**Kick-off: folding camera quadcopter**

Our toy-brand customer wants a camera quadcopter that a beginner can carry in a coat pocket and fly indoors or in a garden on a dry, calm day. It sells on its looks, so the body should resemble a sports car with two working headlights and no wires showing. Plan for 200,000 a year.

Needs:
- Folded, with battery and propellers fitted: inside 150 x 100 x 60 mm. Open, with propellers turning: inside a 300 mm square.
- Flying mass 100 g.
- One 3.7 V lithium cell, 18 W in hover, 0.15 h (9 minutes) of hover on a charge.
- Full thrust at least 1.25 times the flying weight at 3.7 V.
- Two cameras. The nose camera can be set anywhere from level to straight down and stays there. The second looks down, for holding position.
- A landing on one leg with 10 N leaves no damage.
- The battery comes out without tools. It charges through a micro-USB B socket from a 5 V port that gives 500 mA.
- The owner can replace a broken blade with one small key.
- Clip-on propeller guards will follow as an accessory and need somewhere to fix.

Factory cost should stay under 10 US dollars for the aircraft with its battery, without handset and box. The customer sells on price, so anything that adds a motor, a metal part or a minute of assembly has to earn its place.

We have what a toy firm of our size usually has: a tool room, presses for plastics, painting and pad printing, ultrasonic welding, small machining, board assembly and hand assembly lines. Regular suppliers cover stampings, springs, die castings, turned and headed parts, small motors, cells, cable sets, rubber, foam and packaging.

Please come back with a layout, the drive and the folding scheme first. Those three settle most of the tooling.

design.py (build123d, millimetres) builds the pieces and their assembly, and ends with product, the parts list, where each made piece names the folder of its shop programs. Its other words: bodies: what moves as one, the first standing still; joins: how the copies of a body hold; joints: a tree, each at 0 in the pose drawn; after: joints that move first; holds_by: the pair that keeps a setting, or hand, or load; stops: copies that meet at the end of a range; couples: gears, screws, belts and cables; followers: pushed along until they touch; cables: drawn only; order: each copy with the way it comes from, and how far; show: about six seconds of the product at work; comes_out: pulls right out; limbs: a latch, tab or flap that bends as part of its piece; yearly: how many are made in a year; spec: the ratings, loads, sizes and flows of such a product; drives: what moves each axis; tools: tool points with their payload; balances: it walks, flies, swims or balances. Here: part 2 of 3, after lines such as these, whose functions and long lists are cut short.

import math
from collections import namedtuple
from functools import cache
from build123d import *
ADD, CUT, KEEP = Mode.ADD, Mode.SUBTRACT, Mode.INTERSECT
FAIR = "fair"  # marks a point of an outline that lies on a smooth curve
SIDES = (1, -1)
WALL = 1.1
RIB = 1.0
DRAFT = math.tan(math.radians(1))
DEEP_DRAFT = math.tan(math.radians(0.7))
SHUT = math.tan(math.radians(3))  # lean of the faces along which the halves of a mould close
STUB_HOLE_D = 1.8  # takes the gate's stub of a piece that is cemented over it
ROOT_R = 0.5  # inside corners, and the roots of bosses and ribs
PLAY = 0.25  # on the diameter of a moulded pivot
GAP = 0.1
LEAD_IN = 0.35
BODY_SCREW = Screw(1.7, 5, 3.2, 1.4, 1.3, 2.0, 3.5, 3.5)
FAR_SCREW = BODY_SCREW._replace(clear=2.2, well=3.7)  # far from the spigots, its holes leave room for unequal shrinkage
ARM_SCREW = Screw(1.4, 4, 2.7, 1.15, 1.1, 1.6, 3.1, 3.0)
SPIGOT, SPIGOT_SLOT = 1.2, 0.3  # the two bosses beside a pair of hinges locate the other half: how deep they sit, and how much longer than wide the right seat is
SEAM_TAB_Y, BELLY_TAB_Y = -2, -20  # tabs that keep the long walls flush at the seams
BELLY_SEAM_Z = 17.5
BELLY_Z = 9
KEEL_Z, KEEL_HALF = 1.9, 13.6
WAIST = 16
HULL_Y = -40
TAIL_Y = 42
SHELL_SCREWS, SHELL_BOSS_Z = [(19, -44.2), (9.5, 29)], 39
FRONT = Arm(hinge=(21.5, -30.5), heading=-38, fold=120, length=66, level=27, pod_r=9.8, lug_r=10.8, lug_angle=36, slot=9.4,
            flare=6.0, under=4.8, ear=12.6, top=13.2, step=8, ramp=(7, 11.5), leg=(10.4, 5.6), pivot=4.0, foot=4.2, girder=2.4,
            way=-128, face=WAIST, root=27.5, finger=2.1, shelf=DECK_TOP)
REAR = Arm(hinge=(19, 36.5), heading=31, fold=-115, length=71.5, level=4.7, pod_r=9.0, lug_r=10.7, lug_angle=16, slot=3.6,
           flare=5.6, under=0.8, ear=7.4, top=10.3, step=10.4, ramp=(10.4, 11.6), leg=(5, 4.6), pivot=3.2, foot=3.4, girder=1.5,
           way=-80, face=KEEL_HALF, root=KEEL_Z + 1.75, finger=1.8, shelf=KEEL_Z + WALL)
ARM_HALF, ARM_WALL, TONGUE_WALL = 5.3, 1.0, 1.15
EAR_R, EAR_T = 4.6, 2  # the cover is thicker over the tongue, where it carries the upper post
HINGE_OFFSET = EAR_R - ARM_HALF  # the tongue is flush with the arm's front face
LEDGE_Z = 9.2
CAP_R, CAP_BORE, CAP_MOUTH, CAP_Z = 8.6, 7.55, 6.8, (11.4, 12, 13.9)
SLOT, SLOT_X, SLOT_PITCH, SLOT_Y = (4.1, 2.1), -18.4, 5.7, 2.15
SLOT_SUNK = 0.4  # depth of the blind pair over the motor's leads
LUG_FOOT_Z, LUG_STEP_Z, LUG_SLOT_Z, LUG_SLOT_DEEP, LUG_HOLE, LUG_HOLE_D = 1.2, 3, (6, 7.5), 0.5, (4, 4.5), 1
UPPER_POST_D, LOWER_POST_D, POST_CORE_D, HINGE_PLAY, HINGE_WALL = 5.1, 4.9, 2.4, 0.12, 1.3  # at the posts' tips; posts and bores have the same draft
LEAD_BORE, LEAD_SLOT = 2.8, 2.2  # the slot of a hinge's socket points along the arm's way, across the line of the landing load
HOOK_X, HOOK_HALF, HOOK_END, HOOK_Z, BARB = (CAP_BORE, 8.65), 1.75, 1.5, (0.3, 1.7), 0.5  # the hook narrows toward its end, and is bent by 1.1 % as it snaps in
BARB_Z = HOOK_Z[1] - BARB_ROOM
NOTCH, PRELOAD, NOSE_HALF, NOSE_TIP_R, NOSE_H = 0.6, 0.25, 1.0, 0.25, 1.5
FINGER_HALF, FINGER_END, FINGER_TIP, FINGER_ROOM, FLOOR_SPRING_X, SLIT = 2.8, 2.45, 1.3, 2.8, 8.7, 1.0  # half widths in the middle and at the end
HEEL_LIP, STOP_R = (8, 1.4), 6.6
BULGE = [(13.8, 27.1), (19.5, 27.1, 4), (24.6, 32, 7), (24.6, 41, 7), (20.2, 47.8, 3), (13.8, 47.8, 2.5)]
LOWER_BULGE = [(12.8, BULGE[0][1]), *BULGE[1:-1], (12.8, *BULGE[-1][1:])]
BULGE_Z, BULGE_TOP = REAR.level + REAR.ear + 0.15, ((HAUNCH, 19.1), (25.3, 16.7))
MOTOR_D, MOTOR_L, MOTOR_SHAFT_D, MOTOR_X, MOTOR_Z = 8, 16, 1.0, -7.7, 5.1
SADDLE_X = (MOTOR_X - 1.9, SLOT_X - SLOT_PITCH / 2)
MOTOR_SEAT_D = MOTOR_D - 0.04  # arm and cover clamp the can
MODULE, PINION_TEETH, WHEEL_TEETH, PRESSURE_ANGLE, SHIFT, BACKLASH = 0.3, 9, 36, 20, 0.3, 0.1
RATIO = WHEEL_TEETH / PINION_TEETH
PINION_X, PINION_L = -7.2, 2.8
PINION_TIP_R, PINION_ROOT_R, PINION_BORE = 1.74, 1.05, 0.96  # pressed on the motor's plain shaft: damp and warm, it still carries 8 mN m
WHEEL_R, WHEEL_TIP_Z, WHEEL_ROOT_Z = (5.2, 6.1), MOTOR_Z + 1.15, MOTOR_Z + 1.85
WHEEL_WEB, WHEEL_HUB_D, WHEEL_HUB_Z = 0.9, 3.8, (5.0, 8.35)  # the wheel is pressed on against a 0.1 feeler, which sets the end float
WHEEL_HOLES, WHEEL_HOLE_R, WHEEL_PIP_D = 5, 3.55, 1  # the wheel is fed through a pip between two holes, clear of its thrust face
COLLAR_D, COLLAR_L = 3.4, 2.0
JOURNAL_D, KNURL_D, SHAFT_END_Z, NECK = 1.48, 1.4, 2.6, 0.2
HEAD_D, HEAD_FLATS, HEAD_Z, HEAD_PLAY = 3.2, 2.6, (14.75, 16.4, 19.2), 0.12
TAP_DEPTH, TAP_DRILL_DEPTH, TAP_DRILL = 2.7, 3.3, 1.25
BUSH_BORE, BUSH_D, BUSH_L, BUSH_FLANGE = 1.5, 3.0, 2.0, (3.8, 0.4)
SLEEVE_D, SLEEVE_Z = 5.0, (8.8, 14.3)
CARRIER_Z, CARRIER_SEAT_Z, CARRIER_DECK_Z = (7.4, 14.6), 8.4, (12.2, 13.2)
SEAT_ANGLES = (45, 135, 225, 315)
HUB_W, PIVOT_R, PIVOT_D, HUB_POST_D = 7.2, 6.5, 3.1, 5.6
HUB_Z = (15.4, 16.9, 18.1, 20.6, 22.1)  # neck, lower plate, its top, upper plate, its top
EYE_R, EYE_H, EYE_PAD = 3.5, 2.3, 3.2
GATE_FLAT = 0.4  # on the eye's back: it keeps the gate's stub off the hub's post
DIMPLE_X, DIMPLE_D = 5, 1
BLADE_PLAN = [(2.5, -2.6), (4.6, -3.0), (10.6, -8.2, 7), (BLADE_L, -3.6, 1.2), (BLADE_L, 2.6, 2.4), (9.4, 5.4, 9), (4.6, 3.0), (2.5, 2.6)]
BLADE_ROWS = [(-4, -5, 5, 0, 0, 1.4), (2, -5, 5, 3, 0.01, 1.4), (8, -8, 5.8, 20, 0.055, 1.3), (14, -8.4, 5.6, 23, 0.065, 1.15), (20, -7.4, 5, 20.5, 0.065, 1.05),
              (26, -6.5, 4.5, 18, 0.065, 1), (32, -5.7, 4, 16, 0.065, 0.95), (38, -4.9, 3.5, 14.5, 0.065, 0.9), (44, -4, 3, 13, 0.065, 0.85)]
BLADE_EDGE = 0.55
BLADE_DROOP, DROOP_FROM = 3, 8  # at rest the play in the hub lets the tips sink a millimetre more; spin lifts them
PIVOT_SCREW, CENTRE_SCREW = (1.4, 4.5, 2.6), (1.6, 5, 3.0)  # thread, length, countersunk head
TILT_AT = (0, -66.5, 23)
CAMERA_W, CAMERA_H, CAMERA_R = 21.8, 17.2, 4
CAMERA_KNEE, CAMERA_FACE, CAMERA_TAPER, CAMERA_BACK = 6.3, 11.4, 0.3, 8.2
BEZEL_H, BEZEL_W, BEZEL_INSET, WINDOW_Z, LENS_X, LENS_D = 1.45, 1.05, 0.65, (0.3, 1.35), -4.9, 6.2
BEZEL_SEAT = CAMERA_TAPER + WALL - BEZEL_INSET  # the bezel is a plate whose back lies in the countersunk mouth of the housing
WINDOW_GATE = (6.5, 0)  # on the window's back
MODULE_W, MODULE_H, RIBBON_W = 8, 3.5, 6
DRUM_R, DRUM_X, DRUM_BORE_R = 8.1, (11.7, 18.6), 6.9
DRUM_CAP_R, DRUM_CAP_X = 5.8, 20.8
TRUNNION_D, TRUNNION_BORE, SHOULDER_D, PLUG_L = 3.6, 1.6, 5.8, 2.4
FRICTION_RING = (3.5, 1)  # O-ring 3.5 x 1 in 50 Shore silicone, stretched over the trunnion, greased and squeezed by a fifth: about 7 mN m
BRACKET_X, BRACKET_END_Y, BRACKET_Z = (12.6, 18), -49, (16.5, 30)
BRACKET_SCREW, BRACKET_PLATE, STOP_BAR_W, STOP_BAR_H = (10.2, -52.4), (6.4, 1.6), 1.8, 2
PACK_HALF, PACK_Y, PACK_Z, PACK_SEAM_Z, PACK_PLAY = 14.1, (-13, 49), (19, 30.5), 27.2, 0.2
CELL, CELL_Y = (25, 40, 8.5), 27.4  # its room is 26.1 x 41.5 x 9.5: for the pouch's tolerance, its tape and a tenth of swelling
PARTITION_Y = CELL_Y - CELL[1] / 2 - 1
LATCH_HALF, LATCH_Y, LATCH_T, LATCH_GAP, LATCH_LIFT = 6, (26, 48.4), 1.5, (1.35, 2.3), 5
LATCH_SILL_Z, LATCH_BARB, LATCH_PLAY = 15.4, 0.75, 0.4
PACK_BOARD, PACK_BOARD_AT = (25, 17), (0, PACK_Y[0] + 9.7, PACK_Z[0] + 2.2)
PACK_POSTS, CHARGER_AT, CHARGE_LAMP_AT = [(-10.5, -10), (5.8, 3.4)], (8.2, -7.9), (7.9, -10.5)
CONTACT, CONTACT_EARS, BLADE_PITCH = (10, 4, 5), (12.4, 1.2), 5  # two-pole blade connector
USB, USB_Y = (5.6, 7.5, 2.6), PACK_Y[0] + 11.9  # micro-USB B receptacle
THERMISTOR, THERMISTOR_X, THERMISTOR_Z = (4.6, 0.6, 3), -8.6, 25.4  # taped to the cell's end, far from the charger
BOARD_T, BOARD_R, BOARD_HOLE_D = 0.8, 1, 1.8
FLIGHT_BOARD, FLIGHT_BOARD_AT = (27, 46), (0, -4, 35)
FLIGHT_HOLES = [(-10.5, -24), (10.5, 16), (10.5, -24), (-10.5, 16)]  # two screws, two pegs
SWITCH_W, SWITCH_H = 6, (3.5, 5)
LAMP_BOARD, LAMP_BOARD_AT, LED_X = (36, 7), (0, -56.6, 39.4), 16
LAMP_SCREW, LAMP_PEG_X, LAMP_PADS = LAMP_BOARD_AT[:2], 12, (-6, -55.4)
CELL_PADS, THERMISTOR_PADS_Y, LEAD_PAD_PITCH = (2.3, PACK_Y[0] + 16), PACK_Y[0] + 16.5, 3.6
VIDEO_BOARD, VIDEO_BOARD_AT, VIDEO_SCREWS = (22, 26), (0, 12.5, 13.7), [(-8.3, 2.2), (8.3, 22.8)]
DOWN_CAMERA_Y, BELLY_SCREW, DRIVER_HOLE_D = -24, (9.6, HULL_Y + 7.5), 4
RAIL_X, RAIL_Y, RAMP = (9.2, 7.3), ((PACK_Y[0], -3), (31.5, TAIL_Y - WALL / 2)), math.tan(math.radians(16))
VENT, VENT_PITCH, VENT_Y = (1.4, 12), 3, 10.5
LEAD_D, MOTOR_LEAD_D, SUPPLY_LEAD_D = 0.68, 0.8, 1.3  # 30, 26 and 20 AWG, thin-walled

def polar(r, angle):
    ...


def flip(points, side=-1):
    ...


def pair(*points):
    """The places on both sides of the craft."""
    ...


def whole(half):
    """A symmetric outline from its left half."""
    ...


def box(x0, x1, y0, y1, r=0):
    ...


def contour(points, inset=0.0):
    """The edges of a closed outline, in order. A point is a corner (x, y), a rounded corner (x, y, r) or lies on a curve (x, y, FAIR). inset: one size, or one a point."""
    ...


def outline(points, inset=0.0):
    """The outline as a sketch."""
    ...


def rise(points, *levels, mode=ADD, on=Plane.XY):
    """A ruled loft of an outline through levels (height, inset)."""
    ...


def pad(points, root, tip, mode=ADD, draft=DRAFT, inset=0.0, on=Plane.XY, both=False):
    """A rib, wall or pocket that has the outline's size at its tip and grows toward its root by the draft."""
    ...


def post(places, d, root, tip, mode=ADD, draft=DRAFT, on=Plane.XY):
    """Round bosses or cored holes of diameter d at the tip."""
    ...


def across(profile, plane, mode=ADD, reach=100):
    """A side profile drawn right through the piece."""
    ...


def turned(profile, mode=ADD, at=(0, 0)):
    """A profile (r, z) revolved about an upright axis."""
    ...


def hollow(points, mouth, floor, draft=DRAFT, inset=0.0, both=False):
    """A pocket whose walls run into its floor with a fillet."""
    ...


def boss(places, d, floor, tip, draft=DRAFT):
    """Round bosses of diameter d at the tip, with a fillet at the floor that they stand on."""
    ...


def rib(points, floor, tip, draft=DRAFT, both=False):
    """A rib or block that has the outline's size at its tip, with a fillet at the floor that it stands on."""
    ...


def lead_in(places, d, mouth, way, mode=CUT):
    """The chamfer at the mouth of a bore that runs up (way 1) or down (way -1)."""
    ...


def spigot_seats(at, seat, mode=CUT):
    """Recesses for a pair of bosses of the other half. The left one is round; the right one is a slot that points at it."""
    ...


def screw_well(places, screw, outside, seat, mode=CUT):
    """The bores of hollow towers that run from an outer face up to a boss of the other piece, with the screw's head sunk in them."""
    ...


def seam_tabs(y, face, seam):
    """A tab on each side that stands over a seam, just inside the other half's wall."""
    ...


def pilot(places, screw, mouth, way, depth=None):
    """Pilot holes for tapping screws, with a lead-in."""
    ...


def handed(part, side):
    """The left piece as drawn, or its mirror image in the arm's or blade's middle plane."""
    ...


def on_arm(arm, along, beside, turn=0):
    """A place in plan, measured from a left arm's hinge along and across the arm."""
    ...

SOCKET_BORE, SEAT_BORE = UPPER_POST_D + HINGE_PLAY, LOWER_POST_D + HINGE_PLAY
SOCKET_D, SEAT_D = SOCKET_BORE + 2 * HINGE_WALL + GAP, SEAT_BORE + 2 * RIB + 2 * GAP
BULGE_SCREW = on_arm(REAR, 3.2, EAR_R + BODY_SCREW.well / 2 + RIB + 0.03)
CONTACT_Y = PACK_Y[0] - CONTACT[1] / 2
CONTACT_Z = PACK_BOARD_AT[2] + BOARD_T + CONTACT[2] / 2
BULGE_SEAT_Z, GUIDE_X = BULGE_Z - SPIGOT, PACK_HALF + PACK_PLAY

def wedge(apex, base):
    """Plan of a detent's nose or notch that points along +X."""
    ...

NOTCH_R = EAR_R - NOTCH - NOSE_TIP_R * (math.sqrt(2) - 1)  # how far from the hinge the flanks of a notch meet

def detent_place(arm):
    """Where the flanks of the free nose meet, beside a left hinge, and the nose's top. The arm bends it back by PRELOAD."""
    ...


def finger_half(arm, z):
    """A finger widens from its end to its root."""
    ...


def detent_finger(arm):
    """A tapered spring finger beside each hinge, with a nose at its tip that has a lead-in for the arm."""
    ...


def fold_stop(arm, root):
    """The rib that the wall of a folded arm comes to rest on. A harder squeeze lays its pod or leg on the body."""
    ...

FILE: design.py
def behind_tray(wall):
    """Side view of all behind the end wall of the belly cover's tray, whose outside leans forward."""
    foot = BULGE[0][1] + 0.2
    return [(foot - wall * 2, -1), (70, -1), (70, 20), (foot - 21 * SHUT - wall * 0.8, 20)]


@cache
def belly_tray(wall):
    """The belly cover ahead of the rear hinges, or the room inside it."""
    slope, plan = wall * 0.45, whole([(WAIST, HULL_Y, 4.5), (WAIST, TAIL_Y)])
    with BuildPart() as part:
        rise(plan, (0, wall + 2.75), (11, wall * 1.07 + 2.5), (BELLY_SEAM_Z + bool(wall), wall * 1.07 - 0.38 * bool(wall)))
        across([(HULL_Y - 2, BELLY_Z + wall), (18 + slope, BELLY_Z + wall), (24.5 + slope, KEEL_Z + wall), (30, KEEL_Z + wall), (30, 20), (HULL_Y - 2, 20)], Plane.YZ, KEEP)
        if wall:
            floor = part.faces().filter_by(lambda face: face.normal_at().Z < -0.5)
            fillet([edge for edge in floor.edges() if abs(edge.center().X) > 1 or edge.center().Y < 0], ROOT_R)
        across(behind_tray(wall), Plane.YZ, CUT)
    return part.part


def make_belly_cover():
    rim, top = REAR.level + REAR.under - GAP, REAR.level + REAR.ear + GAP
    front, board_z, floor, belly = BULGE[0][1] - 0.6, VIDEO_BOARD_AT[2], KEEL_Z + WALL, BELLY_Z + WALL
    with BuildPart() as part:
        add(belly_tray(0))
        # Keel between the rear hinges, its end wall under the battery, and the lower hinge housings
        pad(box(-KEEL_HALF, KEEL_HALF, front, TAIL_Y), KEEL_Z, top, draft=DEEP_DRAFT)
        pad(box(-KEEL_HALF + 0.3, KEEL_HALF - 0.3, TAIL_Y - WALL, TAIL_Y - GAP), top, PACK_Z[0] - GAP, draft=DEEP_DRAFT)
        for side in SIDES:
            rise(flip(LOWER_BULGE, side), (KEEL_Z, 0.9), (KEEL_Z + 1, 0.05), (rim, 0))
        hollow(LOWER_BULGE, rim + 1, floor, inset=WALL + 0.1, both=True)
        add(belly_tray(WALL), mode=CUT)
        with BuildPart(mode=CUT) as room:
            pad(box(-KEEL_HALF + WALL + 0.1, KEEL_HALF - WALL - 0.1, front - 1.45, TAIL_Y - WALL - 0.2), PACK_Z[0], floor, draft=DEEP_DRAFT * 0.8)
            fillet(room.edges().group_by(Axis.Z)[0].sort_by(Axis.Y)[1:], ROOT_R)
        # Pivot seats, stops and detents of the rear arms; a web on each screw column is the open stop
        boss(pair(REAR.hinge), SEAT_D, floor, rim, 0)
        post(pair(REAR.hinge), SEAT_BORE, rim, KEEL_Z, CUT, DEEP_DRAFT)
        lead_in(pair(REAR.hinge), SEAT_BORE + GAP / 2, rim, -1)
        fold_stop(REAR, KEEL_Z + 0.5)
        pad([on_arm(REAR, along, EAR_R + beside) for along, beside in ((3.2, 0.02), (STOP_R - 0.2, 0.02), (STOP_R - 0.2, 1.15), (4.8, 2.8), (3.2, 2.8))], KEEL_Z + WALL, BULGE_Z - GAP, draft=DEEP_DRAFT, both=True)
        # Battery rails with a lead-in
        with BuildPart():
            rib(box(RAIL_X[0], RAIL_X[0] + RIB, *RAIL_Y[0]), belly, PACK_Z[0] - GAP, DEEP_DRAFT * 0.8, both=True)
            rib(box(RAIL_X[1], RAIL_X[1] + RIB, *RAIL_Y[1]), floor, PACK_Z[0] - GAP, DEEP_DRAFT * 0.8, both=True)
            end = RAIL_Y[0][1]
            across([(end - 7, PACK_Z[0]), (end + 1, PACK_Z[0] - 8 * RAMP), (end + 1, PACK_Z[0])], Plane.YZ, CUT)
            across(box(RAIL_Y[1][1], TAIL_Y + 1, 0, PACK_Z[0]), Plane.YZ, CUT)
        # Each finger stands on a tongue of the floor, which bends with it
        (apex, y, _), half = detent_place(REAR), finger_half(REAR, REAR.root)
        pad(box(RAIL_X[1] + RIB / 2, KEEL_HALF, y - half, y + half), KEEL_Z + 0.5, REAR.root, draft=0, both=True)
        detent_finger(REAR)
        moat = [(FLOOR_SPRING_X, half + 0.02), (KEEL_HALF + GAP, half + 0.02), (KEEL_HALF + GAP, -half - 0.02), (FLOOR_SPRING_X, -half - 0.02),
                (FLOOR_SPRING_X, -half - SLIT - GAP), (apex - 0.08, -half - SLIT - GAP), (apex - 0.08, half + SLIT + GAP), (FLOOR_SPRING_X, half + SLIT + GAP)]
        pad([(x, y + beside) for x, beside in moat], KEEL_Z, REAR.root, CUT, 0, both=True)
        # Screw wells, and tabs that stand into the hull
        with BuildPart():
            boss(pair(BULGE_SCREW), BODY_SCREW.well + 2 * RIB, floor, BULGE_SEAT_Z + SPIGOT)
            pad(LOWER_BULGE, floor - 0.2, BELLY_SEAM_Z, KEEP, 0, 0.3, both=True)
        with BuildPart():
            boss(pair(BELLY_SCREW), FAR_SCREW.well + 2 * RIB, belly, BELLY_SEAM_Z)
            add(belly_tray(WALL / 2), mode=KEEP)
        screw_well(pair(BULGE_SCREW), BODY_SCREW, KEEL_Z, BULGE_SEAT_Z)
        screw_well(pair(BELLY_SCREW), FAR_SCREW, BELLY_Z, BELLY_SEAM_Z)
        spigot_seats(BULGE_SCREW, BULGE_SEAT_Z)
        with BuildPart():
            pad(box(WAIST - WALL - RIB - GAP, WAIST, BELLY_TAB_Y - RIB / 2, BELLY_TAB_Y + RIB / 2), BELLY_Z, BELLY_SEAM_Z, both=True)
            add(belly_tray(WALL / 2), mode=KEEP)
        seam_tabs(BELLY_TAB_Y, WAIST - WALL, BELLY_SEAM_Z)
        # Holes through which a driver reaches the top shell's rear screws
        post(pair(SHELL_SCREWS[1]), DRIVER_HOLE_D, KEEL_Z, floor + ROOT_R, CUT, 0)
        # The sill that the battery's latch catches on, and the posts under its connector
        pad(box(-LATCH_HALF - SLIT, LATCH_HALF + SLIT, TAIL_Y - 2, TAIL_Y + 1), PACK_Z[0], LATCH_SILL_Z, CUT)
        rib(box(3.7, 3.7 + RIB, CONTACT_Y - 1.5, CONTACT_Y + 1.5), belly, CONTACT_Z - CONTACT[2] / 2 - 0.02, DEEP_DRAFT, both=True)
        # Downward camera: pocket, lens hole and guard ring
        half = MODULE_W / 2 + GAP
        rib(box(-half - RIB, half + RIB, DOWN_CAMERA_Y - half - RIB, DOWN_CAMERA_Y + half + RIB, ROOT_R + RIB), belly, belly + 2.4, 0)
        pad(box(-half, half, DOWN_CAMERA_Y - half, DOWN_CAMERA_Y + half, ROOT_R), belly, BELLY_Z + 5, CUT, 0)
        boss([(0, DOWN_CAMERA_Y)], LENS_D + 2.6, BELLY_Z, BELLY_Z - 2, 0.3)
        post([(0, DOWN_CAMERA_Y)], LENS_D + 0.3, BELLY_Z - 2, BELLY_Z + WALL, CUT)
        # Posts of the video module and the vents under it
        with BuildPart():
            boss(pair(VIDEO_SCREWS[0]), ARM_SCREW.boss, belly, board_z, DEEP_DRAFT)
            post(pair(VIDEO_SCREWS[1]), ARM_SCREW.boss, KEEL_Z, board_z, draft=DEEP_DRAFT)
            add(belly_tray(WALL / 2), mode=KEEP)
        pilot(VIDEO_SCREWS, ARM_SCREW, board_z, -1)
        with BuildSketch(Plane.XY.offset(BELLY_Z)):
            with Locations((0, VENT_Y)):
                with GridLocations(VENT_PITCH, 0, 7, 1):
                    SlotOverall(VENT[1], VENT[0], rotation=90)
        extrude(amount=WALL, mode=CUT)
    return part.part


# ---------------------------------------------------------------- arms

def arm_plan(arm, heel_r=EAR_R, flared=True):
    """Plan of a left arm from the round heel of its tongue to the pod. Only the outside flares into the pod."""
    x, y, back = -arm.length, HINGE_OFFSET, heel_r - 0.02
    heel = [(x + 4, y + EAR_R), (x + 0.4, y + heel_r), (x - heel_r, y + heel_r, back), (x - heel_r, y - heel_r, back), (x + 0.4, y - heel_r), (x + 4, y - EAR_R)]
    pod = [(-10.4, -ARM_HALF, 4), (-5.4, -6.8), (-5.4, 6.8), (-10.4, ARM_HALF, 4)] if flared else [(x + arm.step + 4.5, -ARM_HALF), (-5, -ARM_HALF), (-5, ARM_HALF), (-10.4, ARM_HALF)]
    return [(x + arm.step + 4.5, arm.flare), (x + arm.step + 0.5, y + EAR_R), *(heel if heel_r < EAR_R else heel[2:4]), *pod]


HEEL_R = EAR_R - NOTCH - PRELOAD - GAP / 2  # under its cover the heel stands back from the detent's nose


def arm_seam(arm, lift=0.0):
    """Side view of the seam between an arm and its cover, from the heel to the pod."""
    x, low, high = -arm.length, arm.ear - EAR_T, arm.top - WALL
    drop = [(-9.2, high), (-8.7, LEDGE_Z)] if high > LEDGE_Z + GAP else []
    return [(px, z + lift) for px, z in [(x - 20, low), (x + arm.step + 0.7, low), (x + arm.step + 2.4, high), *drop, (25, LEDGE_Z)]]


def arm_screws(arm):
    return [(MOTOR_X - MOTOR_L - 7, 0), (-arm.length + arm.step + 8, 0)]


def arm_boss_z(arm):
    return arm.top - WALL - 3.6


@cache
def arm_hull(arm, wall):
    """An arm with its pod and leg as one solid, or the room that lies wall inside it."""
    x, (ramp0, ramp1), (leg_top, leg_tip) = -arm.length + wall * 0.65, arm.ramp, arm.leg
    seam, plan = arm.top - WALL, arm_plan(arm, HEEL_R, not wall)
    walls = [wall * TONGUE_WALL / ARM_WALL if px < arm.step + 1 - arm.length else wall for px, *_ in plan]
    with BuildPart() as part:
        rise(plan, *[(z, [inset + (seam - z) * DEEP_DRAFT for inset in walls]) for z in (wall, arm.top)])
        if wall:
            fillet(part.edges().group_by(Axis.Z)[0].filter_by_position(Axis.X, x + 5, -7), ROOT_R)
        across([(x - 6, arm.under + wall), (x + ramp0, arm.under + wall), (x + ramp1, wall), (0, wall), (0, 20), (x - 6, 20)], Plane.XZ, KEEP)
        turned([(0, wall - arm.level), (leg_tip / 2 - wall, wall - arm.level, 1.1 - wall * 0.6), (leg_top / 2 - wall, wall, ROOT_R + wall), (arm.pod_r - wall - 0.16, wall, 1.2 - wall), (arm.pod_r - wall + 0.05, arm.top), (0, arm.top)])
    return part.part


def lug_outline(arm):
    """The pad on the pod's outer side."""
    a = arm.lug_angle
    return [polar(arm.pod_r - 0.5, -a), polar(arm.lug_r, -a), (arm.lug_r, 0, FAIR), polar(arm.lug_r, a), polar(arm.pod_r - 0.5, a), (arm.pod_r - 0.5, 0, FAIR)]


def lug_openings(arm):
    """The lug's slot, which takes the barb of a propeller guard, and on a front pod the holes for the guard's pins."""
    with BuildPart() as part:
        pad(box(arm.pod_r - 2, arm.lug_r + 1, -arm.slot / 2, arm.slot / 2), *LUG_SLOT_Z, draft=0)
        post([(0, 0)], 2 * (arm.lug_r - LUG_SLOT_DEEP), *LUG_SLOT_Z, CUT, 0)
        if arm is FRONT:
            post(pair(LUG_HOLE), LUG_HOLE_D, arm.lug_r + 1, arm.pod_r - 0.7, draft=0, on=Plane.YZ)
    return part.part


HOOK_WAY = box(HOOK_X[0] - 0.6, HOOK_X[1] + BARB + GAP, -HOOK_HALF - 0.2, HOOK_HALF + 0.2)


@cache
def left_arm(arm):
    hinge, (hook_in, hook_out) = [(-arm.length, HINGE_OFFSET)], HOOK_X
    motor_back = MOTOR_X - MOTOR_L
    with BuildPart() as part:
        add(arm_hull(arm, 0))
        rise(lug_outline(arm), (LUG_FOOT_Z, [0.12, 0.13, 0.35, 0.13, 0.12, 0.12]), (LUG_STEP_Z - 0.2, [0.09, 0.1, 0.3, 0.1, 0.09, 0.09]), (LUG_STEP_Z, 0.08), (LEDGE_Z - 0.9, 0), (LEDGE_Z, [0, 0.01, 0.6, 0.01, 0, 0]))
        for angle in (-arm.lug_angle, arm.lug_angle) if arm is FRONT else ():
            pad(box(arm.pod_r - 0.6, arm.lug_r + 0.4, -1, 1), LEDGE_Z - 0.6, 0.6, on=Plane.XY.rotated((0, 0, angle)))
        across([*arm_seam(arm), (25, 20), (-arm.length - 20, 20)], Plane.XZ, CUT)
        add(arm_hull(arm, ARM_WALL), mode=CUT)
        # Cored lower hinge post with its lead-in and a fillet at its root
        r, foot = LOWER_POST_D / 2, arm.under - arm.foot
        turned([(0, foot), (r - LEAD_IN, foot), (r, foot + LEAD_IN), (r + (arm.foot - LEAD_IN) * DEEP_DRAFT, arm.under, 0.3), (r + 0.55, arm.under), (r + 0.55, arm.under + 0.5), (0, arm.under + 0.5)], at=hinge[0])
        post(hinge, POST_CORE_D, arm.under + ARM_WALL, foot + WALL, CUT)
        # Motor saddles at both ends of the can, and its end stops
        for x in SADDLE_X:
            pad(box(x - RIB / 2, x + RIB / 2, -ARM_HALF + 0.6, ARM_HALF - 0.6), 0.5, MOTOR_Z - 1.2, draft=0)
        post([(0, MOTOR_Z)], MOTOR_SEAT_D, motor_back, MOTOR_X, CUT, 0, Plane.YZ)
        for x in (MOTOR_X + 0.05, motor_back - RIB - 0.05):
            pad(box(x, x + RIB, -2.5, 2.5), 0.5, MOTOR_Z - 2.1, draft=0)
        # Ribs that seat, centre and clock the bearing carrier
        for angle in SEAT_ANGLES:
            pad(box(WHEEL_R[1] + 0.5, arm.pod_r - 0.6, -RIB / 2, RIB / 2), 0.8, CARRIER_SEAT_Z, draft=DEEP_DRAFT, on=Plane.XY.rotated((0, 0, angle)))
        # Catch for the cover's hook, cored through the pod's floor
        pad(box(hook_out - 0.3, hook_out + BARB + GAP, -HOOK_HALF - 0.7, HOOK_HALF + 0.7), LUG_FOOT_Z + GAP, LEDGE_Z, draft=DEEP_DRAFT)
        pad(box(hook_in - 0.6, hook_out + GAP, -HOOK_HALF - 0.2, HOOK_HALF + 0.2), LEDGE_Z + 1, HOOK_Z[1], CUT)
        with BuildPart(mode=CUT):
            pad(HOOK_WAY, LEDGE_Z + 1, HOOK_Z[1])
            across([(hook_out, HOOK_Z[1] - 1), (hook_out, HOOK_Z[1] + 0.8), (hook_out + 1, HOOK_Z[1] + 2.2), (hook_out + 1, HOOK_Z[1] - 1)], Plane.XZ, CUT)
        pad(HOOK_WAY, -1, HOOK_Z[1], CUT)
        pad(box(hook_out, arm.lug_r, -HOOK_HALF - 0.2, HOOK_HALF + 0.2), -1, LUG_FOOT_Z, CUT)
        add(lug_openings(arm), mode=CUT)
        boss(arm_screws(arm), ARM_SCREW.well + 2 * RIB, ARM_WALL, arm_boss_z(arm))
        screw_well(arm_screws(arm), ARM_SCREW, 0, arm_boss_z(arm))
    return part.part


def make_arm(arm, side):
    return handed(left_arm(arm), side)


def hook_front():
    """Front view of a cover's hook."""
    end, root = HOOK_Z[0], LEDGE_Z + 0.5
    return whole([(HOOK_END, end), (HOOK_END + (root - end) * SHUT, root)])

@cache
def left_arm_cover(arm):
    x, seam, (hook_in, hook_out) = -arm.length, arm.top - WALL, HOOK_X
    shoulder_z, knee_z, top_z = CAP_Z
    with BuildPart() as part:
        rise(arm_plan(arm), (MOTOR_Z, 0), (arm.top - 0.7, 0), (arm.top, 0.9))
        across([*arm_seam(arm), (25, arm.top), (x + arm.step + 1.7, arm.top), (x + arm.step, arm.ear), (x - 20, arm.ear)], Plane.XZ, KEEP)
        # Pod cap, with the crescent where the arm runs into it
        pad([polar(8, 158), polar(10.6, 158), (-10.6, 0, FAIR), polar(10.6, 202), polar(8, 202)], arm.top - 0.3, arm.top + 0.3, draft=0.4)
        turned([(0, LEDGE_Z), (CAP_R - 0.3, LEDGE_Z), (CAP_R, LEDGE_Z + 0.3), (CAP_R - 0.05, knee_z), (CAP_MOUTH + 0.45, top_z), (0, top_z)])
        turned([(0, LEDGE_Z), (CAP_BORE, LEDGE_Z), (CAP_BORE - 0.04, shoulder_z), (CAP_MOUTH, shoulder_z), (CAP_MOUTH, top_z), (0, top_z)], CUT)
        # Hook at the outer end
        with BuildPart():
            across([(hook_in, LEDGE_Z + 0.5), (hook_in + 0.1, HOOK_Z[0]), (hook_out - 0.1, HOOK_Z[0]), (hook_out + BARB, BARB_Z - 0.3), (hook_out + BARB, BARB_Z), (hook_out + 0.05, BARB_Z), (hook_out - 0.05, LEDGE_Z + 0.5)], Plane.XZ)
            across(hook_front(), Plane.YZ, KEEP)
        # Four vent slots over the motor, and a blind pair over its leads
        for middle, columns, floor in ((SLOT_X + SLOT_PITCH / 2, 2, seam), (SLOT_X - SLOT_PITCH, 1, arm.top - SLOT_SUNK)):
            with BuildSketch(Plane.XY.offset(floor)):
                with Locations((middle, 0)):
                    with GridLocations(SLOT_PITCH, 2 * SLOT_Y, columns, 2):
                        RectangleRounded(*SLOT, 0.8)
            extrude(amount=2, mode=CUT)
        # Saddles that clamp the motor in mesh, girders that hold the cap down from the nearer screw, and screw bosses
        for saddle in SADDLE_X:
            pad(box(saddle - RIB / 2, saddle + RIB / 2, -3.3, 3.3), seam + 0.3, MOTOR_Z + 2.6, draft=DEEP_DRAFT)
        pad(box(SADDLE_X[0], -CAP_BORE - 0.2, -3.3, 3.3), seam + 0.3, LEDGE_Z, draft=0)
        post([(0, MOTOR_Z)], MOTOR_SEAT_D, MOTOR_X - MOTOR_L, MOTOR_X, CUT, 0, Plane.YZ)
        for side in SIDES:
            edge = side * (ARM_HALF - ARM_WALL - GAP)
            pad(box(arm_screws(arm)[0][0] - 4, 0.35 - CAP_BORE, edge - side * (RIB - 0.02), edge), seam + 0.3, seam - arm.girder, draft=0)
        post(arm_screws(arm), ARM_SCREW.boss, seam + 0.3, arm_boss_z(arm))
        pilot(arm_screws(arm), ARM_SCREW, arm_boss_z(arm), 1)
        # Lip round the heel, which stiffens the upper post and hands its load to the arm's wall
        (lip_l, lip_h), rim = HEEL_LIP, arm.ear - EAR_T
        heel = arm_plan(arm, HEEL_R)[2:8]
        with BuildPart():
            rise([(x + lip_l + TONGUE_WALL, HINGE_OFFSET + EAR_R), *heel, (x + lip_l + TONGUE_WALL, HINGE_OFFSET - EAR_R)], (rim - lip_h, TONGUE_WALL + 0.2), (rim, TONGUE_WALL + GAP))
            pad([(x + 2 * lip_l, HINGE_OFFSET + EAR_R), *heel, (x + 2 * lip_l, HINGE_OFFSET - EAR_R)], rim - lip_h, rim, CUT, 0, TONGUE_WALL + 0.2 + WALL)
        # Its two ends run on as gussets under the step and past the screw
        start, step = x + lip_l - 0.5, x + arm.step
        for side in SIDES:
            across([(start, rim - lip_h + GAP), (step + 8, seam - 1.6), (step + 15, seam - 0.6), (step + 15, seam + 0.3), (step + 2.4, seam + 0.3), (step + 0.7, rim + 0.3), (start, rim + 0.3)],
                   Plane.XZ.offset(side * (EAR_R - TONGUE_WALL - 0.2 - WALL / 2) - HINGE_OFFSET), reach=WALL / 2)
        # Hollow upper hinge post, slit so that plugged leads can be laid into it
        r, tip = UPPER_POST_D / 2, arm.ear + arm.pivot
        turned([(0, arm.ear - 0.5), (r + 0.5, arm.ear - 0.5), (r + 0.5, arm.ear), (r + (arm.pivot - LEAD_IN) * DEEP_DRAFT, arm.ear, 0.3), (r, tip - LEAD_IN), (r - LEAD_IN, tip), (0, tip)], at=(x, HINGE_OFFSET))
        post([(x, HINGE_OFFSET)], LEAD_BORE, tip, rim, CUT, DEEP_DRAFT)
        post([(x, HINGE_OFFSET)], LEAD_BORE, rim - lip_h, rim, CUT, 0)
        way = -math.copysign(6, arm.fold)
        pad(box(x - SLIT / 2, x + SLIT / 2, HINGE_OFFSET, HINGE_OFFSET + way), tip, rim, CUT)
        pad(box(x - SLIT / 2, x + SLIT / 2, HINGE_OFFSET, HINGE_OFFSET + way), rim - lip_h, rim, CUT)
        # Detent notches for the open and the folded arm
        for turn in (0, arm.fold):
            pad(wedge(-NOTCH_R, -EAR_R - 1), rim, arm.ear, CUT, 0, on=Plane((x, HINGE_OFFSET, 0), polar(1, -arm.heading - turn), (0, 0, 1)))
    return part.part


def make_arm_cover(arm, side):
    return handed(left_arm_cover(arm), side)


# ---------------------------------------------------------------- rotor drive

def make_carrier():
    (low, high), (deck, deck_top), (sleeve_low, sleeve_high) = CARRIER_Z, CARRIER_DECK_Z, SLEEVE_Z
    skirt, rim, bore = CAP_BORE - GAP, CAP_MOUTH - GAP, BUSH_D / 2 - 0.02
    with BuildPart() as part:
        turned([(bore + 0.2, sleeve_low), (SLEEVE_D / 2 - 0.06, sleeve_low), (SLEEVE_D / 2, deck), (rim - 1.1, deck), (rim - 1.05, CAP_Z[0] - 0.9), (skirt - 1, CAP_Z[0] - 1), (skirt - 0.95, low), (skirt, low),
                (skirt - 0.06, CAP_Z[0]), (rim, CAP_Z[0]), (rim - 0.05, high - 0.3), (rim - 0.35, high), (rim - 0.95, high), (rim - 1.2, deck_top), (SLEEVE_D / 2 + 0.3, deck_top), (SLEEVE_D / 2, sleeve_high),
                (bore + 0.2, sleeve_high), (bore, sleeve_high - 0.2), (bore, sleeve_low + 0.2)])
        for angle in SEAT_ANGLES:
            pad(box(skirt - 1.5, skirt + 1, -RIB / 2 - 0.05, RIB / 2 + 0.05), low, CARRIER_SEAT_Z, CUT, 0.1, on=Plane.XY.rotated((0, 0, angle)))
            pad([(*polar(3.1, -26), 0.3), (*polar(5.4, -31), 0.5), (5.6, 0, 3), (*polar(5.4, 31), 0.5), (*polar(3.1, 26), 0.3)], deck - 0.01, deck_top + 0.2, CUT, 0, on=Plane.XY.rotated((0, 0, angle + 45)))
    return part.part


def make_bush():
    (flange_d, flange_t), r = BUSH_FLANGE, BUSH_BORE / 2
    with BuildPart() as part:
        turned([(r, flange_t - 0.2), (r + 0.2, flange_t), (flange_d / 2, flange_t), (flange_d / 2, 0), (BUSH_D / 2, 0), (BUSH_D / 2, 0.2 - BUSH_L), (BUSH_D / 2 - 0.2, -BUSH_L), (r, -BUSH_L)])
    return part.part


def make_rotor_shaft():
    """Cold-headed and hardened, with a fillet under the head. The knurled end is smaller than the journal, so that it passes the bushes."""
    (under, flats, top), step = HEAD_Z, WHEEL_HUB_Z[1]
    with BuildPart() as part:
        turned([(0, SHAFT_END_Z), (KNURL_D / 2 - 0.2, SHAFT_END_Z), (KNURL_D / 2, SHAFT_END_Z + 0.3), (KNURL_D / 2, step - 0.1), (JOURNAL_D / 2, step), (JOURNAL_D / 2, under, NECK),
                (HEAD_D / 2, under), (HEAD_D / 2, top - 0.2), (HEAD_D / 2 - 0.2, top), (0, top)])
        pad(box(HEAD_FLATS / 2, 3, -3, 3), flats, top, CUT, 0, both=True)
        turned([(0, top), (CENTRE_SCREW[0] / 2, top), (CENTRE_SCREW[0] / 2, top - TAP_DEPTH), (TAP_DRILL / 2, top - TAP_DEPTH), (TAP_DRILL / 2, top - TAP_DRILL_DEPTH), (0, top - TAP_DRILL_DEPTH - 0.38)], CUT)
    return part.part


def half_tooth(r):
    """Half the angle that a pinion tooth spans at radius r, and the pressure angle there."""
    alpha = math.radians(PRESSURE_ANGLE)
    local = math.acos(min(MODULE * PINION_TEETH / 2 * math.cos(alpha) / r, 1))
    return (math.pi / 2 + 2 * SHIFT * math.tan(alpha)) / PINION_TEETH + math.tan(alpha) - alpha - math.tan(local) + local, local


def make_pinion():
    flank = [(r, math.degrees(half_tooth(r)[0])) for r in (1.28, 1.43, 1.58, PINION_TIP_R)]
    root = flank[0][1]
    teeth = []
    for k in range(PINION_TEETH):
        middle = k * 360 / PINION_TEETH
        for way in (-1, 1):
            side = [polar(PINION_ROOT_R, middle + way * root), *[(*polar(r, middle + way * a), FAIR if 0 < n < 3 else 0) for n, (r, a) in enumerate(flank)]]
            teeth += side[::-way]
    with BuildPart() as part:
        pad(teeth, 0, PINION_L, draft=0)
        turned([(0, 0), (MOTOR_SHAFT_D / 2 + 0.1, 0), (PINION_BORE / 2, 0.2), (PINION_BORE / 2, PINION_L), (0, PINION_L)], CUT)
    return part.part


def crown_tooth(radius):
    """Section of a crown wheel tooth: at each radius it is the rack that rolls on the pinion there."""
    rolling = radius / RATIO
    angle, slope = half_tooth(rolling)
    half = lambda z: math.pi * radius / WHEEL_TEETH - rolling * angle - (MOTOR_Z + rolling - z) * math.tan(slope) - BACKLASH / 2
    levels = (WHEEL_TIP_Z, WHEEL_ROOT_Z + 0.02)
    return Plane.YZ.offset(radius) * outline(whole([(half(z), z) for z in levels]))


WHEEL_PIP = polar(WHEEL_HOLE_R, 180 / WHEEL_HOLES)


def make_crown_wheel():
    (inner, outer), (low, high), bore = WHEEL_R, WHEEL_HUB_Z, KNURL_D / 2 - 0.02
    back = WHEEL_ROOT_Z + WHEEL_WEB
    with BuildPart() as tooth:
        loft([crown_tooth(r) for r in (inner, (inner + outer) / 2, outer)])
    with BuildPart() as part:
        turned([(bore, low), (WHEEL_HUB_D / 2 - 0.04, low), (WHEEL_HUB_D / 2, WHEEL_ROOT_Z), (outer + 0.1, WHEEL_ROOT_Z), (outer + 0.1, back), (WHEEL_HUB_D / 2, back), (WHEEL_HUB_D / 2 - 0.2, high), (bore + 0.2, high), (bore, high - 0.3)])
        with PolarLocations(0, WHEEL_TEETH, 180 / WHEEL_TEETH):
            add(tooth.part)
        post([polar(WHEEL_HOLE_R, k * 360 / WHEEL_HOLES) for k in range(WHEEL_HOLES)], 1.5, WHEEL_ROOT_Z, back, CUT, 0)
        post([WHEEL_PIP], WHEEL_PIP_D, back, high, draft=0.2)
    return part.part


def make_collar():
    bore = KNURL_D / 2 - 0.02
    with BuildPart() as part:
        turned([(bore, 0), (COLLAR_D / 2 - 0.05, 0), (COLLAR_D / 2, COLLAR_L), (bore + 0.2, COLLAR_L), (bore, COLLAR_L - 0.3)])
    return part.part


def make_motor_can():
    r = MOTOR_D / 2
    with BuildPart() as part:
        turned([(0, -MOTOR_L), (r - 0.2, -MOTOR_L), (r, 0.2 - MOTOR_L), (r, -0.3), (r - 0.3, 0), (MOTOR_SHAFT_D / 2 + 0.02, 0), (MOTOR_SHAFT_D / 2 + 0.02, -6), (0, -6)])
    return part.part


def make_motor_shaft():
    with BuildPart() as part:
        post([(0, 0)], MOTOR_SHAFT_D, -5.95, PINION_X + PINION_L - MOTOR_X, draft=0)
    return part.part


# ---------------------------------------------------------------- propellers

PIVOTS = pair((PIVOT_R, 0))


def hub_outline():
    return box(-PIVOT_R - HUB_W / 2, PIVOT_R + HUB_W / 2, -HUB_W / 2, HUB_W / 2, HUB_W / 2 - 0.01)


def make_hub():
    neck, low, floor, top, _ = HUB_Z
    with BuildPart() as part:
        rise(hub_outline(), (low, 0.3), (low + 0.3, 0), (floor, 0))
        post([(0, 0)], HUB_POST_D - 0.2, low, neck, draft=0.06)
        post([(0, 0)], HUB_POST_D, floor, top, draft=0)
        for at in PIVOTS:
            turned([(0, floor), (PIVOT_D / 2, floor), (PIVOT_D / 2, top - 0.2), (PIVOT_D / 2 - 0.2, top), (0, top)], at=at)
        post(PIVOTS, ARM_SCREW.pilot, low, top, CUT, 0)
        # Socket with two flats for the shaft's head
        with BuildPart(mode=CUT):
            turned([(0, neck), (HEAD_D / 2 + 0.25, neck), ((HEAD_D + HEAD_PLAY) / 2, neck + 0.3), ((HEAD_D + HEAD_PLAY) / 2, HEAD_Z[2]), (CENTRE_SCREW[0] / 2 + GAP, HEAD_Z[2]), (CENTRE_SCREW[0] / 2 + GAP, top), (0, top)])
            pad(box((HEAD_FLATS + HEAD_PLAY) / 2, 3, -3, 3), HEAD_Z[1] + GAP, top, CUT, 0, both=True)
    return part.part


def make_hub_plate():
    low, top = HUB_Z[3:]
    with BuildPart() as part:
        rise(hub_outline(), (low, 0), (top - 0.3, 0.03), (top, 0.3))
        for at, (d, _, head) in [((0, 0), CENTRE_SCREW), *[(p, PIVOT_SCREW) for p in PIVOTS]]:
            turned([(0, low), (d / 2 + GAP, low), (d / 2 + GAP, top - (head - d) / 2 + GAP), (head / 2, top), (0, top)], CUT, at)
    return part.part


def blade_line(row, face):
    """The three poles of a blade section's upper face (1), middle line (0) or lower face (-1)."""
    x, trailing, leading, angle, camber, thick = row
    arch = camber * (leading - trailing)
    level = EYE_H / 2 - max(x - DROOP_FROM, 0) * math.tan(math.radians(BLADE_DROOP)) - arch / 2 + face * BLADE_EDGE / 2
    poles = ((trailing, 0), ((trailing + leading) / 2, 2 * arch + face * (thick - BLADE_EDGE)), (leading, 0))
    return [(y, level + y * math.tan(math.radians(angle)) + bulge) for y, bulge in poles]


@cache
def anticlockwise_blade():
    with BuildPart() as part:
        for row in BLADE_ROWS:
            upper, lower = blade_line(row, 1), blade_line(row, -1)
            with BuildSketch(Plane.YZ.offset(row[0])):
                with BuildLine():
                    Bezier(upper)
                    Line(upper[2], lower[2])
                    Bezier(lower[::-1])
                    Line(lower[0], upper[0])
                make_face()
        loft()
        pad(BLADE_PLAN, -6, 6, KEEP, 0)
        rise(box(-EYE_R, EYE_PAD + EYE_R, -EYE_R, EYE_R, EYE_R - 0.01), (0, 0), (EYE_H - 0.3, 0), (EYE_H, 0.3))
        pad(box(-EYE_R - 1, GATE_FLAT - EYE_R, -EYE_R, EYE_R), 0, EYE_H, CUT, 0)
        post([(0, 0)], PIVOT_D + 0.2, 0, EYE_H, CUT, 0)
        turned([(0, EYE_H - 0.35), (DIMPLE_D / 2, EYE_H), (DIMPLE_D / 2, EYE_H + 1), (0, EYE_H + 1)], CUT, (DIMPLE_X, 0))
    return part.part


def make_blade(hand):
    return handed(anticlockwise_blade(), hand)


# ---------------------------------------------------------------- nose camera

def camera_outline():
    return box(-CAMERA_W / 2, CAMERA_W / 2, -CAMERA_H / 2, CAMERA_H / 2, CAMERA_R)


def trunnion_seats():
    """Half bores for the trunnions."""
    post([(0, 0)], TRUNNION_D + PLAY, -CAMERA_W, CAMERA_W, CUT, 0, Plane.YZ)


@cache
def camera_nose(wall):
    """The front half as one solid, or the room inside it up to the bezel's back."""
    end = CAMERA_FACE - BEZEL_SEAT * bool(wall)
    with BuildPart() as part:
        rise(camera_outline(), (-bool(wall), wall), (CAMERA_KNEE, wall + CAMERA_KNEE * DRAFT), (end, wall + CAMERA_TAPER))
    return part.part


def make_camera_front():
    with BuildPart() as part:
        add(camera_nose(0))
        add(camera_nose(WALL), mode=CUT)
        rise(camera_outline(), (CAMERA_FACE - BEZEL_SEAT, BEZEL_INSET + BEZEL_SEAT), (CAMERA_FACE, BEZEL_INSET), mode=CUT)
        trunnion_seats()
    return part.part


@cache
def camera_tail(wall):
    """The back half is rounded about the tilt axis, so that it clears the nose."""
    with BuildPart() as part:
        rise(camera_outline(), (bool(wall), wall), (-CAMERA_H, wall + CAMERA_H * DRAFT))
        r = CAMERA_H / 2 + 0.15 - wall
        post([(0, 0.4)], 2 * r, -CAMERA_W, CAMERA_W, KEEP, 0, Plane.YZ)
    return part.part


def make_camera_back():
    edge = CAMERA_H / 2 - WALL - GAP
    with BuildPart() as lips:
        # Lips that locate the front half
        for side in SIDES:
            pad(box(-5, 5, side * (edge - WALL), side * (edge + 1)), -6, 0)
        add(camera_tail(RIB / 4), mode=KEEP)
        for side in SIDES:
            pad(box(-5, 5, side * (edge - WALL), side * edge), 0, 1.2, draft=0)
    with BuildPart() as part:
        add(camera_tail(0))
        add(camera_tail(RIB), mode=CUT)
        add(lips.part)
        # Lugs that rest on the bracket's bar when the camera is level
        rest = BRACKET_Z[0] + STOP_BAR_H - TILT_AT[2]
        pad(box(4.8, 6.8, rest + 0.02, rest + 1.6), -6.9, -9.6, draft=0, both=True)
        pad(box(-RIBBON_W / 2 - 0.5, RIBBON_W / 2 + 0.5, -0.8, 0.8), -CAMERA_BACK - 1, -5, CUT, 0)  # the ribbon's slot
        trunnion_seats()
    return part.part


def make_bezel():
    half, back, inset = MODULE_W / 2 + GAP, -BEZEL_SEAT, BEZEL_INSET + 0.02
    with BuildPart() as part:
        rise(camera_outline(), (back, inset + BEZEL_SEAT), (0, inset), (BEZEL_H - 0.35, inset + 0.02), (BEZEL_H, inset + 0.35))
        pad(camera_outline(), WINDOW_Z[0], BEZEL_H, CUT, 0, inset + BEZEL_W)
        post([(LENS_X, 0)], LENS_D + 0.2, back, WINDOW_Z[0], CUT, 0)
        post([WINDOW_GATE], STUB_HOLE_D, back, WINDOW_Z[0], CUT, 0)
        # Ribs round the camera module
        pad(box(LENS_X + half, LENS_X + half + WALL, -half - WALL, half + WALL), back, back - 2.2, draft=0)
        for side in SIDES:
            pad(box(LENS_X - 1, LENS_X + half, side * half, side * (half + WALL)), back, back - 2.2, draft=0)
    return part.part


def make_camera_window():
    with BuildPart() as part:
        pad(camera_outline(), *WINDOW_Z, draft=0, inset=BEZEL_INSET + BEZEL_W + 0.08)
        post([(LENS_X, 0)], LENS_D + 0.1, *WINDOW_Z[::-1], CUT, 0)
    return part.part


def make_camera_module():
    """The sensor's block lies behind z = 0; the lens barrel stands in front of it."""
    r = LENS_D / 2
    with BuildPart() as part:
        pad(box(-MODULE_W / 2, MODULE_W / 2, -MODULE_W / 2, MODULE_W / 2, 1.5), -MODULE_H, 0, draft=0)
        turned([(0, 0), (r, 0), (r, 2), (r - 0.6, 2), (r - 0.8, 1.5), (r / 2, 1.95, FAIR), (0, 2.15)])
    return part.part


TILT_PLANE = Plane((0, *TILT_AT[1:]), (0, 1, 0), (1, 0, 0))
STOP_BAR_Y = TILT_AT[1] + CAMERA_H / 2 - 0.08


def make_camera_bracket():
    (inner, outer), (arm_in, arm_out), (low, high) = DRUM_X, BRACKET_X, BRACKET_Z
    _, y, z = TILT_AT
    with BuildPart() as part:
        # Drums on hollow arms
        with BuildPart() as cheek:
            rise(box(arm_in, arm_out, y, BRACKET_END_Y), (low, 0.11), (z, 0), (high, 0.12))
            hollow(box(arm_in + WALL + GAP, arm_out - WALL - GAP, y + DRUM_R + 0.3, BRACKET_END_Y - WALL - GAP, ROOT_R + GAP), low, high - WALL, DEEP_DRAFT)
            revolve(Pos(0, y, z) * outline([(inner, 0), (inner, DRUM_R - 0.4), (inner + 0.4, DRUM_R), (outer - 0.4, DRUM_R), (outer, DRUM_R - 0.4), (outer, 0)]), Axis((0, y, z), (1, 0, 0)))
            rise(box(inner, outer + 2, y - 12, y + 20), (z - 9, 0.14), (z, 0), (z + 9, 0.14), mode=KEEP)
            post([(0, 0)], 2 * DRUM_BORE_R, outer, outer - PLUG_L, CUT, 0, TILT_PLANE)
            with BuildPart(mode=CUT) as bore:
                post([(0, 0)], 2 * DRUM_BORE_R - 0.6, outer - PLUG_L, inner + WALL, on=TILT_PLANE)
                fillet(bore.edges().sort_by(Axis.X)[0], ROOT_R)
            post([(0, 0)], SHOULDER_D + GAP, inner, inner + WALL, CUT, 0, TILT_PLANE)
            post([(0, 0)], SHOULDER_D + GAP, inner + WALL, inner + WALL - LEAD_IN, CUT, 1, TILT_PLANE)
        mirror(cheek.part, Plane.YZ)
        # Screw plate, and the bar that stops the camera when it looks straight down
        plate_w, plate_t = BRACKET_PLATE
        pad(box(-arm_in - 0.5, arm_in + 0.5, BRACKET_SCREW[1] - plate_w / 2, BRACKET_SCREW[1] + plate_w / 2), high - plate_t, high, draft=0)
        post(pair(BRACKET_SCREW), BODY_SCREW.clear, high - plate_t, high, CUT, 0)
        pad(box(-arm_in - 0.5, arm_in + 0.5, STOP_BAR_Y, STOP_BAR_Y + STOP_BAR_W), low, low + STOP_BAR_H, draft=0)
    return part.part


def make_drum_cap():
    """End cap of a drum. Its trunnion carries the friction ring in through the drum, and its shoulder presses it on the camera. z is the distance from the craft's middle."""
    face, tip, r, plug = DRUM_X[1], CAMERA_W / 2 - 1.5, TRUNNION_D / 2, DRUM_BORE_R - 0.04
    ceiling = DRUM_CAP_X - 1.3
    with BuildPart() as part:
        turned([(TRUNNION_BORE / 2, tip), (r - 0.3, tip), (r, tip + 0.4), (r, DRUM_X[0]), (SHOULDER_D / 2, DRUM_X[0]), (SHOULDER_D / 2, DRUM_X[0] + WALL), (SHOULDER_D / 2 + 0.1, ceiling), (DRUM_CAP_R - 1.1, ceiling), (DRUM_CAP_R - 1.05, face - RIB), (plug - WALL, face - RIB), (plug - RIB, face - PLUG_L),
                (plug - 0.2, face - PLUG_L), (plug, face - 2), (plug, face), (DRUM_CAP_R, face), (DRUM_CAP_R - 0.05, DRUM_CAP_X - 0.4), (DRUM_CAP_R - 0.45, DRUM_CAP_X), (0, DRUM_CAP_X), (0, face), (0.7, face)])
        turned([(3.9, DRUM_CAP_X), (4.1, DRUM_CAP_X - 0.3), (4.4, DRUM_CAP_X - 0.3), (4.6, DRUM_CAP_X)], CUT)
        turned([(0, DRUM_CAP_X), (0, DRUM_CAP_X - 0.4), (0.9, DRUM_CAP_X)], CUT)
    return part.part


def make_friction_ring():
    bore, section = FRICTION_RING
    with BuildPart() as part:
        Torus((bore + section) / 2, section / 2)
    return part.part


# ---------------------------------------------------------------- battery

PACK_PLAN = box(-PACK_HALF, PACK_HALF, *PACK_Y, 1.5)
PACK_BOARD_TOP, PACK_FLOOR_Z, KEY_H = PACK_BOARD_AT[2] + BOARD_T, PACK_Z[0] + RIB, 1.5
SIDE_KEY = box(PACK_HALF - RIB - 0.05, PACK_HALF - 0.02, CELL_Y + 6, CELL_Y + 12)
LID_KEYS = [box(-5, 5, PACK_Y[1] - RIB - 0.05, PACK_Y[1] - 0.02), SIDE_KEY, flip(SIDE_KEY)]
USB_KEY = box(PACK_HALF - RIB - 0.05, PACK_HALF - 0.02, USB_Y - USB[1] / 2 - GAP, USB_Y + USB[1] / 2 + GAP)
ROOM_HALF, BOARD_LEDGE = PACK_HALF - RIB - 0.05, 1.55
BOARD_ROOM = box(-ROOM_HALF, ROOM_HALF, PACK_Y[0] + RIB + 0.05, PARTITION_Y - RIB - 0.05, ROOT_R + GAP)
CELL_ROOM = box(-ROOM_HALF, ROOM_HALF, PARTITION_Y + 0.05, PACK_Y[1] - RIB - 0.05, ROOT_R + GAP)
CELL_LEAD_Z = PACK_BOARD_TOP + 3.2 * SUPPLY_LEAD_D + GAP


def pack_ports():
    """The notches for the connector, the charge socket and the lid's keys, each as (outline, sill)."""
    wider = lambda key: [tuple(edge @ 0)[:2] for edge in contour(key, -GAP)]
    return [(box(-CONTACT[0] / 2 - GAP, CONTACT[0] / 2 + GAP, PACK_Y[0] - 1, PACK_Y[0] + 1.5), PACK_BOARD_TOP - GAP), (wider(USB_KEY), PACK_BOARD_TOP - GAP),
            *[(wider(key), PACK_SEAM_Z - KEY_H - GAP) for key in LID_KEYS]]


def latch_top(y):
    """The latch slopes away from the floor, so that it has room to give."""
    (root, tip), (near, far) = LATCH_Y, LATCH_GAP
    return PACK_Z[0] - near - (far - near) * (y - root) / (tip - root)


def make_battery_tray():
    low, floor, (root, tip) = PACK_Z[0], PACK_FLOOR_Z, LATCH_Y
    catch, barb_z = TAIL_Y - WALL - LATCH_PLAY, LATCH_SILL_Z - LATCH_BARB
    under = lambda y, more=0: (y, latch_top(y) - LATCH_T - more)
    with BuildPart() as part:
        pad(PACK_PLAN, PACK_SEAM_Z, low, draft=DEEP_DRAFT, inset=0.1)
        # The cell's room, and the board's with a ledge on each side
        hollow(CELL_ROOM, PACK_SEAM_Z, floor, DEEP_DRAFT * 0.8)
        pad(BOARD_ROOM, PACK_SEAM_Z, PACK_BOARD_AT[2], CUT, DEEP_DRAFT * 0.8)
        hollow([(x - math.copysign(BOARD_LEDGE, x), y, r) for x, y, r in BOARD_ROOM], PACK_BOARD_AT[2], floor, 0)
        for port, sill in pack_ports():
            pad(port, PACK_SEAM_Z, sill, CUT, SHUT)
        # The wall between the rooms is notched for the leads of cell and thermistor
        for x, d, z in [*[(side * CELL_PADS[0], SUPPLY_LEAD_D, CELL_LEAD_Z - 0.5) for side in SIDES], *[(THERMISTOR_X + side * LEAD_PAD_PITCH / 2, 0.8, THERMISTOR_Z) for side in SIDES]]:
            pad(box(x - d / 2 - GAP, x + d / 2 + GAP, PARTITION_Y - RIB - 0.2, PARTITION_Y + 0.2), PACK_SEAM_Z, z - d / 2 - GAP, CUT)
        # Latch: a tongue under the closed floor, with a barb and a finger ridge. It lets go at about 3 N; a harder pinch lays its tip on the tray's end wall
        across([(root - 3.5, low + 0.3), (root - 3.5, low), under(root - 1.2), under(catch - 3.4), (catch - 0.4, barb_z), (catch, barb_z), under(catch), under(tip - 1.6), under(tip - 1.1, 0.8), under(tip, 0.7),
                (tip, latch_top(tip)), (root, latch_top(root), 0.4), (root, low - 0.25, 0.4), (tip, low), (tip, low + 0.3)], Plane.YZ, reach=LATCH_HALF)
    return part.part


def make_battery_lid():
    top, ceiling = PACK_Z[1], PACK_Z[1] - RIB
    with BuildPart() as part:
        rise(PACK_PLAN, (PACK_SEAM_Z, 0), (top - 0.3, 0.05), (top, 0.35))
        for room in (BOARD_ROOM, CELL_ROOM):
            hollow(room, PACK_SEAM_Z, ceiling)
        # Keys that locate the lid and hold the charge socket down, and two ridges for the thumb
        for key in LID_KEYS:
            pad(key, PACK_SEAM_Z, PACK_SEAM_Z - KEY_H, draft=0)
        pad(USB_KEY, PACK_SEAM_Z, PACK_BOARD_TOP + USB[2] + GAP, draft=0)
        for y in (PACK_Y[1] - 5, PACK_Y[1] - 2.6):
            pad(box(-8, 8, y, y + RIB), top, top + 0.4, draft=0.4)
        # Posts that hold the board down, and vents over the charger, through the first of which its lamp shows
        boss(PACK_POSTS, 1.6, ceiling, PACK_BOARD_TOP)
        with BuildSketch(Plane.XY.offset(ceiling)):
            with Locations(CHARGER_AT):
                with GridLocations(0, CHARGER_AT[1] - CHARGE_LAMP_AT[1], 1, 3):
                    SlotOverall(6, 1.1)
        extrude(amount=RIB, mode=CUT)
    return part.part


def make_thermistor():
    with BuildPart() as part:
        Box(*THERMISTOR)
    return part.part


def make_cell():
    with BuildPart() as part:
        Box(*CELL)
        fillet(part.edges().filter_by(Axis.Y), 1.5)
    return part.part


def contact_blades(grow, root, tip, mode):
    pad(box(BLADE_PITCH / 2 - 0.25 - grow, BLADE_PITCH / 2 + 0.25 + grow, root, tip), -1.2 - grow, 1.2 + grow, mode, 0, both=True)


def make_battery_plug():
    with BuildPart() as part:
        Box(*CONTACT)
        with Locations((0, (CONTACT_EARS[1] - CONTACT[1]) / 2)):
            Box(*CONTACT_EARS, CONTACT[2])
        contact_blades(0, 0, CONTACT[1] / 2 + 3.4, ADD)
    return part.part


def make_battery_socket():
    with BuildPart() as part:
        Box(CONTACT[0], 5, CONTACT[2])
        contact_blades(0.02, -3, 1.4, CUT)
    return part.part


def make_usb_socket():
    length, width, height = USB
    with BuildPart() as part:
        pad(box(-length, 0, -width / 2, width / 2), 0, height, draft=0)
        pad(box(-3.5, 0, -3.45, 3.45), 0.375, height - 0.375, CUT, 0)  # micro-USB B mouth, 6.9 x 1.85
        pad(box(-3.5, -0.8, -2.5, 2.5), 1.3, 1.9, draft=0)
    return part.part


# ---------------------------------------------------------------- boards and electric parts

def bare_board(size, holes=()):
    with BuildPart() as part:
        with BuildSketch():
            RectangleRounded(*size, BOARD_R)
            if holes:
                with Locations(*holes):
                    Circle(BOARD_HOLE_D / 2, mode=CUT)
        extrude(amount=BOARD_T)
    return part.part


FLIGHT_BOARD_HOLES = [(x - FLIGHT_BOARD_AT[0], y - FLIGHT_BOARD_AT[1]) for x, y in FLIGHT_HOLES]
LAMP_BOARD_HOLES = [(0, 0), *pair((LAMP_PEG_X, 0))]


def make_flight_board():
    return bare_board(FLIGHT_BOARD, FLIGHT_BOARD_HOLES)


def make_lamp_board():
    return bare_board(LAMP_BOARD, LAMP_BOARD_HOLES)


def make_protection_board():
    return bare_board(PACK_BOARD)


def make_video_module():
    front = -VIDEO_BOARD[1] / 2
    with BuildPart() as part:
        add(bare_board(VIDEO_BOARD, [(x - VIDEO_BOARD_AT[0], y - VIDEO_BOARD_AT[1]) for x, y in VIDEO_SCREWS]))
        pad(box(-7, 4.5, -2.5, 10), BOARD_T, BOARD_T + 1.8, draft=0)  # screening can
        pad(box(-4.5, 4.5, front, front + 3.5), BOARD_T, BOARD_T + 1.2, draft=0)  # ribbon socket, downward camera
        pad(box(-4.5, 4.5, front + 5.5, front + 9), BOARD_T, BOARD_T + 3, draft=0)  # ribbon socket, nose camera
        pad(box(5.2, 8.6, front + 7, front + 11), BOARD_T, BOARD_T + 3.4, draft=0)  # socket of the supply and data lead
    return part.part


def make_socket(header):
    """Wire-to-board header, upright, with a keyway."""
    x, y = header.length / 2, header.depth / 2
    with BuildPart() as part:
        pad(box(-x, x, -y, y), 0, header.height, draft=0)
        pad(box(0.5 - x, x - 0.5, 0.5 - y, y - 0.5), 1.2, header.height, CUT, 0)
        pad(box(-0.5, 0.5, 0, header.depth), 2.2, header.height, CUT, 0)
    return part.part


def make_plug(header):
    x, y = header.length / 2, header.depth / 2
    with BuildPart() as part:
        pad(box(0.5 - x, x - 0.5, 0.49 - y, y - 0.49), 1.2, header.mated, draft=0)
        pad(box(-0.45, 0.45, 0, y), 2.3, header.mated, draft=0)
    return part.part


def make_switch_base():
    with BuildPart() as part:
        pad(box(-SWITCH_W / 2, SWITCH_W / 2, -SWITCH_W / 2, SWITCH_W / 2), 0, SWITCH_H[0], draft=0)
        post([(0, 0)], 3.55, 1.5, SWITCH_H[0], CUT, 0)
    return part.part
